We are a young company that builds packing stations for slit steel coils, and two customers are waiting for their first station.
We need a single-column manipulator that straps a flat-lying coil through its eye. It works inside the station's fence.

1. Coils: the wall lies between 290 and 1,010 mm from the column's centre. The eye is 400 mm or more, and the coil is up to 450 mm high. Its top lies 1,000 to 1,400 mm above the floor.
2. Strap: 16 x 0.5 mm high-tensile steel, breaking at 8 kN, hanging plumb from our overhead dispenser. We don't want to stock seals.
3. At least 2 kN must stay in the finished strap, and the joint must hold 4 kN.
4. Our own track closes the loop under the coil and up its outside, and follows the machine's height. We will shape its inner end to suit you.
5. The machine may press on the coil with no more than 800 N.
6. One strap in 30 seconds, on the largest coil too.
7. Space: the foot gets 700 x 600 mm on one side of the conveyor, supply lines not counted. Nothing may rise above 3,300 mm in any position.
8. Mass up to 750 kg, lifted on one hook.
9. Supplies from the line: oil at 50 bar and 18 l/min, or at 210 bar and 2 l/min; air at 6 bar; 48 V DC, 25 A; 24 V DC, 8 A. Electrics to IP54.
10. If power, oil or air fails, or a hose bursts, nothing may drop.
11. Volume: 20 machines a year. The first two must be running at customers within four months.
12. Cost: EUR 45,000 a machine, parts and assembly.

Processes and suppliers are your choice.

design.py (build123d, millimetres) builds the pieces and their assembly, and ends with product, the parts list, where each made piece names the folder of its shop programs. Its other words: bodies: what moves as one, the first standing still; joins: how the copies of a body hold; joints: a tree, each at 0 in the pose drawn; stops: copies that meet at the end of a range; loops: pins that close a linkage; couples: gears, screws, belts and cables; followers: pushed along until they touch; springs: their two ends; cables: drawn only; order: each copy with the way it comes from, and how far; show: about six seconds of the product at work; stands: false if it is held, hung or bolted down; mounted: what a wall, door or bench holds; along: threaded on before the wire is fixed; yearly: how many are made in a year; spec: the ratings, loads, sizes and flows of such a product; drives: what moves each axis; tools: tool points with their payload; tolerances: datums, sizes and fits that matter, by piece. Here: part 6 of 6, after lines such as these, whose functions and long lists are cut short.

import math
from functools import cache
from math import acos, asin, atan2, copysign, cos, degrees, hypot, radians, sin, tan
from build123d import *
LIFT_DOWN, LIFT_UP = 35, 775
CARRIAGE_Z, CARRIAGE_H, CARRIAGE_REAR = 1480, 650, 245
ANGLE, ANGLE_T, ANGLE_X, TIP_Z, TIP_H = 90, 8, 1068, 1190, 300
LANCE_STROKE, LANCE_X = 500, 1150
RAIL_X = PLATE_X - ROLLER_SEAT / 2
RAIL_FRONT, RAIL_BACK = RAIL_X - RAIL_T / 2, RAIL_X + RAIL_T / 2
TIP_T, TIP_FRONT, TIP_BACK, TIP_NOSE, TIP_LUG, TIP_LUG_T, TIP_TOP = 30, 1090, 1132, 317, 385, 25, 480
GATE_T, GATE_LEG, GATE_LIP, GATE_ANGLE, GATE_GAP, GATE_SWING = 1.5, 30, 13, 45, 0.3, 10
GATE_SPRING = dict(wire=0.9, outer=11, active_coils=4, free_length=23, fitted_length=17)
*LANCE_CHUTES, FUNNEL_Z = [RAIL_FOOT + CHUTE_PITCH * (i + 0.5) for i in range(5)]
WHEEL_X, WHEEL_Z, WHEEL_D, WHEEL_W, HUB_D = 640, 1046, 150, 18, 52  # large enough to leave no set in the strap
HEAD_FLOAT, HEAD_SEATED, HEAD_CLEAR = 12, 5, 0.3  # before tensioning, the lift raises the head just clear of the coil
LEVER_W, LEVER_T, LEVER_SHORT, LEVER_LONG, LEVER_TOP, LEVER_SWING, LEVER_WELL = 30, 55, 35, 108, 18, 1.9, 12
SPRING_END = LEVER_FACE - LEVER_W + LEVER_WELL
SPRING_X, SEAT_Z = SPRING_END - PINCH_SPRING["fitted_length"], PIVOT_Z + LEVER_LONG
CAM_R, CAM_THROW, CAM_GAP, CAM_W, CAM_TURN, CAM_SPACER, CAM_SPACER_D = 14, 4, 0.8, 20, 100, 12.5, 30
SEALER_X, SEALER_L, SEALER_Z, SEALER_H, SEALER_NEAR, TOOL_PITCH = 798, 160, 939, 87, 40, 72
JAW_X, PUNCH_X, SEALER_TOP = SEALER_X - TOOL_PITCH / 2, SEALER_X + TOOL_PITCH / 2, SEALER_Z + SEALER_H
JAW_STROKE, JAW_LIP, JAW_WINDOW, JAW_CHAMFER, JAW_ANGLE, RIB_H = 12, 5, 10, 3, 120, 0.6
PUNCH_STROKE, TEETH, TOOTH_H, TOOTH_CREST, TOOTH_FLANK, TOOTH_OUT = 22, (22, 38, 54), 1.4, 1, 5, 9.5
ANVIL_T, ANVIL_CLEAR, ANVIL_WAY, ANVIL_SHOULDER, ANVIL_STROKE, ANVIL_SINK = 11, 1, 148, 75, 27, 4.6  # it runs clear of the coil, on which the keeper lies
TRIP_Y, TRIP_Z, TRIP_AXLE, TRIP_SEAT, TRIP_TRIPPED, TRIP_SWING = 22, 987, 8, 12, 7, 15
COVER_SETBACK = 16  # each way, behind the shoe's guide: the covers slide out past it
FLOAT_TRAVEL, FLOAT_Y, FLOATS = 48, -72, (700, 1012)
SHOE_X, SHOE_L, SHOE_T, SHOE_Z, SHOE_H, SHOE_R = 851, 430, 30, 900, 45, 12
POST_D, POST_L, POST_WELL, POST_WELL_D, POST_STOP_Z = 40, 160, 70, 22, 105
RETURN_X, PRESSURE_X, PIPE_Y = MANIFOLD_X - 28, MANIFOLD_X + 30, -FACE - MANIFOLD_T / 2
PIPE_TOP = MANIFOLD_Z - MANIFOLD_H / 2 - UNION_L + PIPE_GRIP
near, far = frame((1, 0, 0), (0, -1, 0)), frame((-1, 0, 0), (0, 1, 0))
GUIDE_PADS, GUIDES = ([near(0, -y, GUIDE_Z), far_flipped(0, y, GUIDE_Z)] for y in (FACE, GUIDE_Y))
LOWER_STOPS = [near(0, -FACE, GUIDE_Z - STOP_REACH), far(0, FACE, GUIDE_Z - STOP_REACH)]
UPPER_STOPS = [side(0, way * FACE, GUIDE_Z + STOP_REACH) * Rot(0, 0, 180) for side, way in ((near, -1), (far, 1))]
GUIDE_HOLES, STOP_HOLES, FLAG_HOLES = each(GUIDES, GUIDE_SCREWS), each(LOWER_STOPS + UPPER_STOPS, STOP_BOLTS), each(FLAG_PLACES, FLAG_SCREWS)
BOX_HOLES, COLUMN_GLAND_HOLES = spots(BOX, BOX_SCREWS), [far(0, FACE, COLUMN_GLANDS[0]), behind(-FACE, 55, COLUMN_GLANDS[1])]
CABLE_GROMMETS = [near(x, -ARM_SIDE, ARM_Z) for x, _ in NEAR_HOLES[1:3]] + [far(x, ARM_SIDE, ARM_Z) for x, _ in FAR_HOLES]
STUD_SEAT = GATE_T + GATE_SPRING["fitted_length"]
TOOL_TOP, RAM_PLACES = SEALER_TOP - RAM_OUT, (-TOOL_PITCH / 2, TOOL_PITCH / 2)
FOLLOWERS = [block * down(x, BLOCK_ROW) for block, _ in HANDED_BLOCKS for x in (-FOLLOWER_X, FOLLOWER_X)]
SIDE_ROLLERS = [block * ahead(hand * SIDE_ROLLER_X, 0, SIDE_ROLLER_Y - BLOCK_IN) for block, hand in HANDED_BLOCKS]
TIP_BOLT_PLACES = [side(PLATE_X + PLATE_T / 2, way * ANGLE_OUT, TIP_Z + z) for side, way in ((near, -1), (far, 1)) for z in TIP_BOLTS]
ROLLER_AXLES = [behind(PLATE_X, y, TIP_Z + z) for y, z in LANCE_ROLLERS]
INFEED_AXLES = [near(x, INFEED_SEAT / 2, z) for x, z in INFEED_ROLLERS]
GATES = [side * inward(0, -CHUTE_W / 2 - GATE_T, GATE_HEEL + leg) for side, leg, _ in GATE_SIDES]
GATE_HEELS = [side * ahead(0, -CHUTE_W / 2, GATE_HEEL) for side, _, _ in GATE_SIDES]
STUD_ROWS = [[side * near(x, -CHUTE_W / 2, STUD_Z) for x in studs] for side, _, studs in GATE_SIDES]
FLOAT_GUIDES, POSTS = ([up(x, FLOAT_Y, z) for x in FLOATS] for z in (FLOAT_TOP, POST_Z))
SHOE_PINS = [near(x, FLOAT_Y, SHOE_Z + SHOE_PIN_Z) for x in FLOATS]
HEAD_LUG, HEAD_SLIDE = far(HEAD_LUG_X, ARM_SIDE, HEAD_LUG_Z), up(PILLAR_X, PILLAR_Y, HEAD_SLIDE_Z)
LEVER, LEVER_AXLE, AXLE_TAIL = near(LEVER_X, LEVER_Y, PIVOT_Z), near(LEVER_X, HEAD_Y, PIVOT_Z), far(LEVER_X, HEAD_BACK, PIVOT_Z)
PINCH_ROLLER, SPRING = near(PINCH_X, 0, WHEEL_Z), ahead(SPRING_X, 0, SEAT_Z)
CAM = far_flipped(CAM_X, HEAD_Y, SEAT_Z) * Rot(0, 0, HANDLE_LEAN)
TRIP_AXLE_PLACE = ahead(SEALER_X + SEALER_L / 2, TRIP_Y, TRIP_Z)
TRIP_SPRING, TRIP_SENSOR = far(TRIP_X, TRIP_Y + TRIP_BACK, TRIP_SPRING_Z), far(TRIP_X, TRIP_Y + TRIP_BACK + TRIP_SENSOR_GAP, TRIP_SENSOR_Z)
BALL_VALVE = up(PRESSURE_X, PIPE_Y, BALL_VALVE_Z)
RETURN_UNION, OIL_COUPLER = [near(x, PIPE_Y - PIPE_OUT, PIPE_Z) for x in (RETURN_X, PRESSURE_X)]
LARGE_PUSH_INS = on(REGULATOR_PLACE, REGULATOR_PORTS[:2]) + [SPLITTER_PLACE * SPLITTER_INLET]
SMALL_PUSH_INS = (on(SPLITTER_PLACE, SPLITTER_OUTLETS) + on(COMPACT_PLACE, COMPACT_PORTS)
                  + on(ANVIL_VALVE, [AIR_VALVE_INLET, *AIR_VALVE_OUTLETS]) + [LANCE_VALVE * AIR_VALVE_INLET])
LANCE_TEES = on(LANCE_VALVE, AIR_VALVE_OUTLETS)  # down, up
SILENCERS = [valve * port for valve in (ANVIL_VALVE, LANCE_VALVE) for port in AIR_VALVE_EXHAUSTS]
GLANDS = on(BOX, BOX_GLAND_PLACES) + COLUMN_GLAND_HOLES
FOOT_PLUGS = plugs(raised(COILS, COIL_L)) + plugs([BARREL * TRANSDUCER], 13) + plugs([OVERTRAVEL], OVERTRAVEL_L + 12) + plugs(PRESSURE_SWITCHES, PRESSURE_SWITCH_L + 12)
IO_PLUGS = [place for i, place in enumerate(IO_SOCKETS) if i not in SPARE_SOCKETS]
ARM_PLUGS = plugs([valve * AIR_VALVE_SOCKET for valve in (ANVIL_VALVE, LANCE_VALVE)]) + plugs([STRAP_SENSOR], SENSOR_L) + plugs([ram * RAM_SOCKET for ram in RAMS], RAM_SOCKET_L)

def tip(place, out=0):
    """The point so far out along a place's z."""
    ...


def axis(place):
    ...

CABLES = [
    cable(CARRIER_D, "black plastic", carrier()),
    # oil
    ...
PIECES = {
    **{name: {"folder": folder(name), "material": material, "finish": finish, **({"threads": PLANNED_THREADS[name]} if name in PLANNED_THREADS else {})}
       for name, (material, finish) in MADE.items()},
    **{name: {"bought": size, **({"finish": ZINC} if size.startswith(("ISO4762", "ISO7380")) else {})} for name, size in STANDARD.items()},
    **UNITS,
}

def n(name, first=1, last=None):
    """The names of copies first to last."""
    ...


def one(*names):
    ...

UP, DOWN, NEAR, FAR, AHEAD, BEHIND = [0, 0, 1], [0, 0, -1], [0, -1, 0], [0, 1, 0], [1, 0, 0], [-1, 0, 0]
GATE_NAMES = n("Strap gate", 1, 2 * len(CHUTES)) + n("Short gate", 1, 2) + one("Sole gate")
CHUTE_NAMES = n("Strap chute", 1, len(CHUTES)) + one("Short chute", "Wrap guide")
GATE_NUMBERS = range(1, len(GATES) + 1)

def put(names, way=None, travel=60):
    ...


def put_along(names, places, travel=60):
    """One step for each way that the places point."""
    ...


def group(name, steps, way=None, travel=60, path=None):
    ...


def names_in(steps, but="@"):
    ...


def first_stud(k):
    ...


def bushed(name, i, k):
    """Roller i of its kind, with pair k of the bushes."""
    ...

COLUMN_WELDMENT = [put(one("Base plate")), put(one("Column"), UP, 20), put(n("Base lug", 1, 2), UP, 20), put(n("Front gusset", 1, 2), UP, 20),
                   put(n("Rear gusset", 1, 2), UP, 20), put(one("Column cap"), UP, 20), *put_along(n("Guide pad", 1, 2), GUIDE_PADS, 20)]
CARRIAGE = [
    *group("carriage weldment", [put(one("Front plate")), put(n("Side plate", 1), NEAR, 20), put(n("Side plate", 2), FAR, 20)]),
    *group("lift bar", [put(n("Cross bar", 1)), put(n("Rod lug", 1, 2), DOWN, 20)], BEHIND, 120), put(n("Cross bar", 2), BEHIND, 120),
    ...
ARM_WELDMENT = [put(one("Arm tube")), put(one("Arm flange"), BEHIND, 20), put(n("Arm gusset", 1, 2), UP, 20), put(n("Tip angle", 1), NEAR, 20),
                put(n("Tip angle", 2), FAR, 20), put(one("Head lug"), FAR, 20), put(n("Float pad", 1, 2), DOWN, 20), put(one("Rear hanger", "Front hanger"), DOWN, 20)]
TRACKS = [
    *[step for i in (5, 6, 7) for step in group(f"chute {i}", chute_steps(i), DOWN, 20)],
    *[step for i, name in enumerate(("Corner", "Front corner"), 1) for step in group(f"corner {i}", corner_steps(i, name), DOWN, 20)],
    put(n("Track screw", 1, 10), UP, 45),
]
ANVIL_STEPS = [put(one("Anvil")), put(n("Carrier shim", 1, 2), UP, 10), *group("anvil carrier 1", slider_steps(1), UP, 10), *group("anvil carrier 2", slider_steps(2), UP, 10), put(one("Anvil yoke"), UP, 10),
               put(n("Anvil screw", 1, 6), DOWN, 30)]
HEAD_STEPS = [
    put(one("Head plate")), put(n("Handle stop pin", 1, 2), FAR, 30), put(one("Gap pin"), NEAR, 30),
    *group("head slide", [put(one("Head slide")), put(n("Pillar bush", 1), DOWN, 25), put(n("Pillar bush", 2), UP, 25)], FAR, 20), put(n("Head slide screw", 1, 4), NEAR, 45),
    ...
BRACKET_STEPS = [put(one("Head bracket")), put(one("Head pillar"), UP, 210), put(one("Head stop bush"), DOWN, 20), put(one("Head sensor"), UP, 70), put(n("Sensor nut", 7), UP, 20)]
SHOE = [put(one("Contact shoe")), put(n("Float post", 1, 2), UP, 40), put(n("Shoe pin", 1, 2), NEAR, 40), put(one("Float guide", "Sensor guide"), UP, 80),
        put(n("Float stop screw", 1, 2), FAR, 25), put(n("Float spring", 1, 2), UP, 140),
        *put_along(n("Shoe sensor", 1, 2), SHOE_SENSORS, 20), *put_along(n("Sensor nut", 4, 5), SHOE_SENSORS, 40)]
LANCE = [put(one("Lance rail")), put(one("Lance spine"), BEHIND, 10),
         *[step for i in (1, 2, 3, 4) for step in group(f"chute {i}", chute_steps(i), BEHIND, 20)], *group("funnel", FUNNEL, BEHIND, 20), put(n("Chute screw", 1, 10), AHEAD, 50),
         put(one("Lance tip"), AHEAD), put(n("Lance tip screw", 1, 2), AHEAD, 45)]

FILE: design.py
SLIDE = [
    put(one("Roller plate")),
    *[step for i in (1, 2, 3, 4) for step in group(f"lance roller {i}", bushed("Lance roller", i, i), BEHIND, 20)],
    put(n("Roller axle", 1, 4), BEHIND, 45), put(one("Cylinder pad"), UP, 10), put(n("Pad screw", 1, 2), UP, 45), put(one("Nose shim"), UP, 10),
    put(one("Lance cylinder barrel", "Lance cylinder rod") + n("Reed switch", 1, 2), UP, 600), put(one("Rod coupling"), DOWN, 30), put(one("Extension rod"), DOWN, 25),
    *group("lance", LANCE, DOWN, 1300), put(one("Rod nut"), DOWN, 20), put(n("Striker bolt", 1, 2), BEHIND, 65), put(n("Striker nut", 1, 2), AHEAD, 20),
    put(n("Speed controller", 1), UP, 15), put(one("Shuttle valve"), FAR, 15), put(n("Speed controller", 2), FAR, 15), {"put": n("Cable tie", 1, 2), "in_place": "tied"},
]
INFEED = [put(one("Infeed base")), put(one("Strap tube"), DOWN, 50), put(one("Infeed upright"), UP, 10), put(one("Sensor tab"), NEAR, 10),
          *[step for i in (1, 2) for step in group(f"infeed roller {i}", bushed("Infeed roller", i, 4 + i), NEAR, 20)], put(n("Infeed axle", 1, 2), NEAR, 55),
          put(one("Strap sensor"), AHEAD, 40), put(n("Sensor nut", 3), AHEAD)]
VALVE_FITTINGS, VALVE_EXHAUSTS = n("Small push-in fitting", 5, 8) + n("Push-in tee", 1, 2), n("Exhaust throttle", 1, 2) + n("Silencer", 1, 2)

ON_THE_ARM = [
    *group("arm", ARM_WELDMENT, AHEAD, 40), put(n("Arm washer", 1, 8), AHEAD, 10), put(n("Arm bolt", 1, 8), AHEAD, 50),
    put(n("Hose grommet", 1, 3), DOWN, 15), *put_along(n("Cable grommet", 1, 4), CABLE_GROMMETS, 15), *TRACKS,
    *group("head", [*HEAD_STEPS, *group("head bracket", BRACKET_STEPS, UP, 165), put(one("Head stop screw"), UP, 95)], FAR, 160), put(n("Head screw", 1, 3), FAR, 70),
    *[{"put": n("Hose end", i), "path": [[0, 0, 50], [400, 0, 0]]} for i in (3, 4)],  # the made-up hoses come through the arm and its grommets
    put(one("Hand hole cover"), UP, 10), put(n("Hand hole screw", 1, 2), UP, 25),
    *group("shoe", SHOE, path=[[0, 0, -30], [0, -100, 0]]), put(n("Float guide screw", 1, 4), UP, 35),
    *[{"put": one(cover), "path": [[way * (COVER_SETBACK + 2), 0, 0], [0, -150, 0]]} for cover, way in (("Feed cover", -1), ("Sealer cover", 1))],
    put(n("Cover screw", 1, 4), NEAR, 20),
    *group("infeed", INFEED, UP, 220), put(n("Infeed screw", 1, 3), UP, 25),
    *group("slide", [*SLIDE, *[step for i in (1, 2) for step in group(f"plumb bolt {i}", [put(n("Plumb bolt", i)), put(n("Plumb nut", i), BEHIND, 70)], AHEAD, 70)]], AHEAD, 150),
    put(n("Tip shim", 1, 2), AHEAD, 60), *put_along(n("Tip bolt", 1, 6), TIP_BOLT_PLACES, 35),
    put(one("Carrier plate"), UP, 10), put(n("Carrier plate screw with thread lock", 1, 3), UP, 20), put(n("Carrier end", 2), UP, 25), put(n("Carrier nut", 2), DOWN, 20),
    put(one("Air splitter"), NEAR, 10), put(n("Splitter screw", 1, 2), NEAR, 40), put(n("Large push-in fitting", 3) + n("Small push-in fitting", 1, 2), BEHIND, 15),
    *[step for i in (1, 2) for step in group(f"air valve {i}", [
        put(n("Air valve", i)), *put_along(VALVE_FITTINGS[3 * i - 3:3 * i], (SMALL_PUSH_INS + LANCE_TEES)[3 * i + 1:3 * i + 4], 15),
        *put_along(VALVE_EXHAUSTS[2 * i - 2:2 * i], SILENCERS[2 * i - 2:2 * i], 15)], FAR, 20)],
    put(n("Air valve screw", 1, 4), FAR, 30), put(n("IO block", 1, 2), FAR, 10), put(n("IO block screw", 1, 4), FAR, 25),
    *put_along(n("Plug", 9, 31), IO_PLUGS + ARM_PLUGS, 15), put(n("Port cap", 1, 2), FAR, 15), put(one("Motor plug"), UP, 15),
]
PIPES = [put(one("Oil manifold")), put(n("Pipe union", 1, 2), DOWN, 20), put(one("Return pipe", "Pressure pipe"), DOWN, 20), put(one("Ball valve", "Ball valve lever"), DOWN, 20),
         put(one("Pressure elbow"), DOWN, 20), put(one("Oil coupler", "Return union"), NEAR, 20), put(n("Port adapter", 3, 6), UP, 20), put(n("Pressure switch", 1, 2), BEHIND, 20)]
ON_THE_FOOT = [
    put(n("Pipe clamp", 1), NEAR, 10), *group("manifold", PIPES, NEAR, 200), put(n("Manifold screw", 1, 4), NEAR, 80),
    put(n("Lift hose end", 1, 2), DOWN, 15), put(n("Lift hose end", 3, 4) + n("Hose end", 1, 2), UP, 15),
    put(n("Pipe clamp", 2), NEAR, 20), put(one("Pipe clamp screw"), NEAR, 80), put(one("Lift valve") + n("Lift valve coil", 1, 2), NEAR, 20),
    *[put(n("Head valve", i) + n("Head valve coil", i), NEAR, 20) for i in (1, 2)], put(n("Oil valve screw", 1, 12), NEAR),
    *[{"put": n("Plug", i), "path": [[-18, 0, 0], [0, -130, 0]]} for i in (7, 8)], *put_along(n("Plug", 1, 6), FOOT_PLUGS[:6], 15),
    put(one("Regulator plate"), NEAR, 10), put(n("Regulator plate screw", 1, 2), NEAR, 30),
    *group("regulator", [put(one("Air regulator")), *put_along(n("Large push-in fitting", 1, 2), LARGE_PUSH_INS[:2], 15)], NEAR, 20),
    put(n("Regulator screw", 1, 2), NEAR, 70), put(one("Pressure gauge"), NEAR, 20),
    put(one("Carrier shelf"), NEAR, 10), put(n("Bracket screw", 3, 4), NEAR, 25), put(n("Carrier end", 1), UP, 25), put(n("Carrier nut", 1), DOWN, 20),
    *group("junction box", [put(one("Junction box")), *put_along(n("Cable gland", 1, 12), GLANDS[:12], 15)], FAR, 20), put(n("Box screw", 1, 4), FAR, 100),
    put(one("Terminal row"), FAR, 90), put(n("Terminal rail screw", 1, 2), FAR, 90), put(one("Box lid"), FAR, 10), put(n("Lid screw", 1, 4), FAR, 25),
    *put_along(n("Cable gland", 13, 14), COLUMN_GLAND_HOLES, 15),
    put(one("Line plug", "Signal plug", "Air coupler"), UP, 20),
]
ORDER = [
    *COLUMN_WELDMENT,
    *put_along(n("Guide bar", 1, 2), GUIDES, 10), *put_along(n("Guide screw", 1, 20), GUIDE_HOLES, 50),
    put(n("Limit flag", 1, 3), AHEAD, 10), put(n("Flag screw", 1, 6), AHEAD, 30),
    *put_along(n("Stop block", 1, 2), LOWER_STOPS, 10), *put_along(n("Stop bolt", 1, 6), STOP_HOLES[:6], 80), put(n("End buffer", 1, 2), UP, 25),
    put(one("Service prop"), BEHIND, 10), put(n("Prop screw", 1, 2), BEHIND, 50),
    *group("lift cylinder", [put(one("Lift cylinder barrel", "Lift cylinder rod")), put(one("Load-holding valve"), BEHIND, 10), put(n("Holding valve screw", 1, 6), BEHIND, 50),
                             put(n("Screw plug", 1, 4), NEAR, 20), put(n("Port adapter", 1, 2), DOWN, 20)], BEHIND, 300),
    {"put": n("Cylinder pin", 1), "path": [[0, -80, 0], [-250, 0, 0]]}, {"put": n("Pin plate", 1), "path": [[0, 0, -5], [0, -30, 0]]},
    put(n("Pin plate screw", 1, 2), NEAR, 25),
    *group("carriage", CARRIAGE, UP, 1560),
    {"put": n("Cylinder pin", 2), "path": [[0, -80, 0], [-100, 0, 0]]}, {"put": n("Pin plate", 2), "path": [[0, 0, 5], [0, -30, 0]]},
    put(n("Pin plate screw", 3, 4), NEAR, 25),
    *put_along(n("Stop block", 3, 4), UPPER_STOPS, 10), *put_along(n("Stop bolt", 7, 12), STOP_HOLES[6:], 80), put(n("End buffer", 3, 4), DOWN, 25),
    put(one("Eye plate"), UP, 10), put(n("Eye plate bolt", 1, 2), UP), put(one("Lifting eye"), UP, 45),
    put(one("Overtravel bracket"), BEHIND, 10), put(n("Bracket screw", 1, 2), BEHIND, 25),
    put(one("Overtravel switch"), UP, 70), put(n("Overtravel nut", 1), UP, 30), put(n("Overtravel nut", 2), DOWN, 70),
    *ON_THE_ARM, *ON_THE_FOOT,
]

POST_BODIES = ("rear post", "front post")
BODIES = {
    "lance": names_in(LANCE, but="Strap gate") + one("Lance cylinder rod", "Rod coupling", "Extension rod", "Rod nut") + n("Striker bolt", 1, 2) + n("Striker nut", 1, 2),
    **{body: [f"{name}-{i}" for name in ("Float post", "Shoe pin", "Float stop screw", "Float spring")] for i, body in enumerate(POST_BODIES, 1)},
    "shoe": one("Contact shoe"),
    "feed wheel": one("Feed wheel", "Feed gearmotor shaft", "Wheel key", "Wheel retainer", "Wheel screw"),
    "pinch lever": one("Pinch lever", "Pinch roller sleeve", "Roller pin", "Gap screw", "Gap nut"),
    "pinch roller": one("Pinch roller ring"),
    "release": one("Release cam", "Release handle", "Cam spacer"),
    **{body: one(tool) + [f"{name}-{i}" for name in ("Block cylinder rod", "Tool button", "Tool screw")]
       for i, (body, tool) in enumerate((("gripper", "Strap gripper"), ("punch", "Sealing punch")), 1)},
    "anvil": names_in(ANVIL_STEPS) + one("Anvil rod screw", "Anvil cylinder rod"),
    "strap stop": one("Strap stop"),
    **{body: names_in(bushed("Infeed roller", i, 4 + i)) for i, body in enumerate(("infeed roller", "counter roller"), 1)},
    "oil cock": one("Ball valve lever"),
    **{f"main roller {i}": n("Cam follower ring", i) for i in range(1, 9)},
    **{f"side roller {i}": n("Yoke roller ring", i) for i in range(1, 5)},
    **{f"lance roller {i}": names_in(bushed("Lance roller", i, i)) for i in range(1, 5)},
    **{f"gate {i}": [name] for i, name in enumerate(GATE_NAMES, 1)},
}
BODIES["head"] = [name for name in names_in(HEAD_STEPS) + one("Head stop screw", "Feed cover", "Sealer cover", "Motor plug") + n("Cover screw", 1, 4) + n("Hose end", 3, 4) + n("Plug", 30, 31)
                  if name not in sum(BODIES.values(), [])]
RIDING = [name for name in names_in(CARRIAGE + ON_THE_ARM) + one("Lift cylinder rod") + n("Cylinder pin", 2) + n("Pin plate", 2) + n("Pin plate screw", 3, 4)
          if name not in sum(BODIES.values(), [])]


def hinge(name, on, place, **more):
    return {"name": name, "type": "hinge", "on": on, "moves": name, "at": tip(place), "axis": axis(place), **more}


def slide(name, on, at, way, low, high, moves=None, **more):
    return {"name": name, "type": "slide", "on": on, "moves": moves or name, "at": at, "axis": way, "range": [low, high], **more}


def stops(joint, *ends):
    return [{"joint": joint, "at": at, "between": [a, b]} for at, a, b in ends]


def gate_body(i):
    return "lance" if i <= 2 * len(LANCE_CHUTES) else "head" if i == len(GATES) else "carriage"


def joined(kind, names, others):
    return [[a, b, kind] for a in names for b in others]


def paired(kind, names, others):
    return [[a, b, kind] for a, b in zip(names, others)]


def rolling(name, drive, wheel, track):
    return {"follows": name, "drive": drive, "between": [wheel, track], "friction": True}


def guide_at(place):
    return f"Guide bar-{1 if place.position.Y < 0 else 2}"


# The shoe's sensors switch at 25 mm, and the keeper lands at SHOE_LANDED. At SHOE_SEATED the lift stops: the shoe has 4 mm to spare, and the head 7.
SHOE_LANDED = SEALER_Z - SHOE_Z
SHOE_SEATED = SHOE_LANDED + HEAD_SEATED
SHOE_TILT = round(degrees(atan2(FLOAT_TRAVEL, FLOATS[1] - FLOATS[0])), 1)

product = {
    "name": "Single-column coil strapping manipulator",
    "yearly": 20,
    "pieces": PIECES,
    "bodies": {"frame": one("Base plate"), "carriage": RIDING, **BODIES},
    # Welds are MAG fillets, tacked in jigs: a 6 mm throat on the column, the carriage and the arm's root, 2 to 4 mm on the rest.
    # Medium thread lock goes on the cam followers, the axles, the gate studs, the tools' buttons, the jack screw, the shoe's screws, and those of head and lance.
    "joins": [
        *joined("weld", one("Column") + n("Base lug", 1, 2), one("Base plate")), *joined("weld", one("Column cap") + n("Guide pad", 1, 2), one("Column")),
        *joined("weld", n("Front gusset", 1, 2) + n("Rear gusset", 1, 2), one("Base plate", "Column")),
        *joined("weld", n("Side plate", 1, 2), one("Front plate")), *joined("weld", n("Rod lug", 1, 2), one("Cross bar")),
        *joined("weld", one("Arm flange", "Rear hanger", "Front hanger", "Head lug") + n("Arm gusset", 1, 2) + n("Tip angle", 1, 2) + n("Float pad", 1, 2), one("Arm tube")),
        *joined("weld", n("Arm gusset", 1, 2), one("Arm flange")),
        *joined("weld", one("Infeed upright", "Strap tube"), one("Infeed base")), *joined("weld", one("Sensor tab"), one("Infeed upright")),
        *paired("press", n("Long dowel", 1, 4), n("Right roller block", 1, 2) + n("Left roller block", 1, 2)), *joined("press", n("Short dowel", 1, 2), one("Front plate")),
        *paired("press", one("Roller pin") + n("Shoe pin", 1, 2), one("Pinch lever") + n("Float post", 1, 2)), *joined("press", n("Handle stop pin", 1, 2) + one("Gap pin"), one("Head plate")),
        *joined("press", one("Head pillar", "Head stop bush"), one("Head bracket")), *joined("press", n("Pillar bush", 1, 2), one("Head slide")),
        *joined("press", n("Keeper dowel", 1, 2) + n("Carrier rod", 1, 2), one("Tool guide")),
        *[join for k, roller in enumerate(n("Lance roller", 1, 4) + n("Infeed roller", 1, 2), 1) for join in joined("press", n("Roller bush", 2 * k - 1, 2 * k), [roller])],
        *[join for k in (1, 2) for join in joined("press", n("Carrier bush", 2 * k - 1, 2 * k), n("Anvil carrier", k))],
        *joined("tie", n("Cable tie", 1, 2), one("Lance cylinder barrel")),
        *paired("crimp", n("Pipe union", 1, 2) + one("Ball valve", "Ball valve", "Return union", "Oil coupler"),
                one("Return pipe", "Pressure pipe", "Pressure pipe", "Pressure elbow", "Return pipe", "Pressure elbow")),
    ],
    "joints": [
        slide("lift", "frame", [0, 0, CARRIAGE_Z], UP, -LIFT_DOWN, LIFT_UP, moves="carriage"),
        slide("lance", "carriage", [RAIL_X, 0, TIP_Z], UP, 0, LANCE_STROKE),
        *[slide(body, "carriage", tip(post), UP, 0, FLOAT_TRAVEL) for body, post in zip(POST_BODIES, POSTS)],
        hinge("shoe", "rear post", SHOE_PINS[0], range=[-SHOE_TILT, SHOE_TILT]),
        slide("head", "carriage", tip(HEAD_SLIDE), UP, 0, HEAD_FLOAT, holds_by="load"),  # the coil lifts it, and it falls back on its stop screw
        hinge("feed wheel", "head", near(WHEEL_X, 0, WHEEL_Z)),
        hinge("pinch lever", "head", LEVER, range=[0, LEVER_SWING]),
        hinge("pinch roller", "pinch lever", PINCH_ROLLER),
        hinge("release", "head", CAM, range=[0, CAM_TURN]),
        slide("gripper", "head", [JAW_X, 0, TOOL_TOP], DOWN, 0, JAW_STROKE),
        slide("punch", "head", [PUNCH_X, 0, TOOL_TOP], DOWN, 0, PUNCH_STROKE),
        slide("anvil", "head", [SEALER_X, 0, SEALER_Z], FAR, 0, ANVIL_STROKE),
        hinge("infeed roller", "carriage", INFEED_AXLES[0]), hinge("counter roller", "carriage", INFEED_AXLES[1]),
        hinge("strap stop", "head", TRIP_AXLE_PLACE, range=[0, TRIP_SWING]),
        hinge("oil cock", "frame", BALL_VALVE * near(), range=[0, 90], holds_by=one("Ball valve", "Ball valve lever")),  # its seats hold the ball; 0 is shut
        *[hinge(f"main roller {i}", "carriage", place) for i, place in enumerate(FOLLOWERS, 1)],
        *[hinge(f"side roller {i}", "carriage", place) for i, place in enumerate(SIDE_ROLLERS, 1)],
        *[hinge(f"lance roller {i}", "carriage", place) for i, place in enumerate(ROLLER_AXLES, 1)],
        *[hinge(f"gate {i}", gate_body(i), heel, range=[0, GATE_SWING]) for i, heel in enumerate(GATE_HEELS, 1)],
    ],
    "loops": [{"between": ["shoe", "front post"], "at": tip(SHOE_PINS[1]), "axis": NEAR, "type": "slot", "along": AHEAD}],
    "followers": [{"joint": "pinch lever", "between": one("Pinch lever", "Release cam"), "toward": -1}],
    "stops": [
        *stops("lift", (-LIFT_DOWN, "Right roller block-1", "End buffer-1"), (LIFT_UP, "Left roller block-1", "End buffer-3")),
        *stops("lance", *[(at, "Lance cylinder rod-1", "Lance cylinder barrel-1") for at in (0, LANCE_STROKE)]),
        *[stop for i, (body, guide) in enumerate(zip(POST_BODIES, one("Float guide", "Sensor guide")), 1)
          for stop in stops(body, *[(at, f"Float stop screw-{i}", guide) for at in (0, FLOAT_TRAVEL)])],
        *stops("head", (0, "Head stop screw-1", "Head bracket-1"), (HEAD_FLOAT, "Head slide-1", "Head bracket-1")),
        *stops("pinch lever", (0, "Gap screw-1", "Gap pin-1"), (LEVER_SWING, "Pinch lever-1", "Spring cup-1")),
        *stops("release", (0, "Release handle-1", "Handle stop pin-1"), (CAM_TURN, "Release handle-1", "Handle stop pin-2")),
        *stops("strap stop", *[(at, "Strap stop-1", "Head plate-1") for at in (0, TRIP_SWING)]),
        *stops("anvil", (0, "Anvil-1", "Keeper-1"), (ANVIL_STROKE, "Anvil carrier-1", "Carrier stop washer-1")),
        # at work the jaw lands on the strap, 0.5 mm sooner
        *stops("gripper", (0, "Block cylinder rod-1", "Block cylinder body-1"), (JAW_STROKE, "Strap gripper-1", "Anvil-1")),
        *stops("punch", (0, "Block cylinder rod-2", "Block cylinder body-2"), (PUNCH_STROKE, "Sealing punch-1", "Anvil-1")),
        *[stop for i, name in enumerate(GATE_NAMES, 1)
          for stop in stops(f"gate {i}", (0, name, CHUTE_NAMES[(i - 1) // 2]), (GATE_SWING, name, f"Gate stud-{first_stud(i)}"))],
    ],
    "couples": [
        rolling("pinch roller", "feed wheel", "Pinch roller ring-1", "Feed wheel-1"),  # at work the strap lies between them
        *[rolling(f"main roller {i}", "lift", f"Cam follower ring-{i}", guide_at(place)) for i, place in enumerate(FOLLOWERS, 1)],
        *[rolling(f"side roller {i}", "lift", f"Yoke roller ring-{i}", guide_at(place)) for i, place in enumerate(SIDE_ROLLERS, 1)],
        *[rolling(f"lance roller {i}", "lance", f"Lance roller-{i}", "Lance rail-1") for i in range(1, 5)],
    ],
    "springs": [
        {"copy": "Pinch spring-1", "from": ["head", tip(SPRING)], "to": ["pinch lever", [SPRING_END, 0, SEAT_Z]]},
        {"copy": "Stop spring-1", "from": ["head", tip(TRIP_SPRING, GATE_SPRING["fitted_length"])], "to": ["strap stop", tip(TRIP_SPRING)]},
        *[{"copy": f"Float spring-{i}", "from": [body, tip(post, POST_L - POST_WELL)], "to": ["carriage", tip(guide)]}
          for i, (body, post, guide) in enumerate(zip(POST_BODIES, POSTS, FLOAT_GUIDES), 1)],
        *[{"copy": f"Gate spring-{k}", "from": [gate_body(i), tip(place, STUD_SEAT)], "to": [f"gate {i}", tip(place, GATE_T)]}
          for i, row in enumerate(STUD_ROWS, 1) for k, place in enumerate(row, first_stud(i))],
    ],
    "drives": [
        {"joint": "lift", "by": one("Lift cylinder barrel", "Lift cylinder rod"), "rated": 7800, "peak": 9800, "speed": 150, "brake": True},
        # a 40 mm bore at 6 bar, up and down; its rod lock is the brake
        {"joint": "lance", "by": one("Lance cylinder barrel", "Lance cylinder rod"), "rated": 630, "peak": 750, "speed": 400, "brake": True},
        # 1.3 kN on the strap, and 4 kN for the moment of tensioning. That stretches a loop of 1.3 to 2.5 m by 3.1 to 6 mm;
        # leaving the anvil gives back 0.7 to 1.2 mm and hooking the joint 0.3, so that 2.1 to 3.3 kN stay in the strap
        {"joint": "feed wheel", "by": one("Feed gearmotor", "Feed gearmotor shaft"), "rated": 100, "peak": 300, "speed": 600},
        # 40 mm bore at 210 bar, less its return spring; slitting and cutting take 22 kN
        {"joint": "gripper", "by": one("Block cylinder body", "Block cylinder rod"), "rated": 25800, "peak": 25800, "speed": 25},
        {"joint": "punch", "by": n("Block cylinder body", 2) + n("Block cylinder rod", 2), "rated": 25800, "peak": 25800, "speed": 25},
        # 40 mm bore at 6 bar, in and out
        {"joint": "anvil", "by": one("Anvil cylinder body", "Anvil cylinder rod"), "rated": 685, "peak": 750, "speed": 150},
    ],
    "tools": [{"on": "Lance tip-1", "at": [RAIL_BACK, 0, TIP_NOSE], "payload_kg": 5}],
    "cables": CABLES,
    "order": ORDER,
    "show": [
        {"move": {"oil cock": 90}, "seconds": 0.2},
        {"move": {"lance": LANCE_STROKE, "lift": 600}, "seconds": 1.2},
        {"move": {"lift": SHOE_SEATED}, "seconds": 0.9},
        {"move": {"lift": HEAD_SEATED, **dict.fromkeys(POST_BODIES, SHOE_LANDED)}, "seconds": 0.2},
        {"move": {"lift": 0, "head": HEAD_SEATED, **dict.fromkeys(POST_BODIES, SHOE_SEATED)}, "seconds": 0.2},
        {"move": {"lance": 0}, "seconds": 0.6},
        {"move": {"feed wheel": 480, "infeed roller": 1800, "counter roller": -1800}, "seconds": 0.8, "steady": True},
        {"move": {"strap stop": TRIP_TRIPPED, "gripper": JAW_STROKE}, "seconds": 0.3},
        {"move": {"lift": HEAD_SEATED + HEAD_CLEAR, "head": 0, **dict.fromkeys(POST_BODIES, SHOE_LANDED - HEAD_CLEAR)}, "seconds": 0.3},
        {"move": {"feed wheel": 240, "infeed roller": 900, "counter roller": -900, "strap stop": TRIP_SWING, **{f"gate {i}": GATE_SWING for i in GATE_NUMBERS}}, "seconds": 0.4},
        {"move": {"punch": PUNCH_STROKE, **{f"gate {i}": 0 for i in GATE_NUMBERS}}, "seconds": 0.3},
        {"move": {"punch": 0, "gripper": 0}, "seconds": 0.2},
        {"move": {"anvil": ANVIL_STROKE}, "seconds": 0.2},
        {"move": {"lift": SHOE_SEATED, "head": 0, "strap stop": 0, **dict.fromkeys(POST_BODIES, 0)}, "seconds": 0.2},
        {"move": {"lance": LANCE_STROKE, "lift": 300}, "seconds": 0.8},
    ],
    "stands": False,
    "mounted": one("Base plate"),  # on six M20 anchors, which belong to the floor
    "tolerances": {"together": [["Front plate", "Arm flange"], ["Tool guide", "Keeper"]]},  # their dowel holes
    "spec": {
        "grams": 650000,
        "size": [None, None, 2790], "volts": 48, "watts": 1200, "ip": 54,  # the motor's supply; valves and sensors take 24 V
        "work": [{"drive": "lift", "by": "fluid", "out": "lift", "travel": LIFT_DOWN + LIFT_UP, "newtons": 2900, "rated": 7800}],
        "loads": [{"on": "Roller plate-1", "newtons": 500, "way": DOWN}, {"on": "Lifting eye-1", "newtons": 6500, "way": UP}],
        "flows": [{"of": "oil", "bar": 210, "in": tip(OIL_COUPLER, 30), "out": [PRESSURE_X, PIPE_Y, PIPE_TOP + 10],
                   "open": {"oil cock": 90}, "shut": {"oil cock": 0}, "bore": 7}],
    },
}
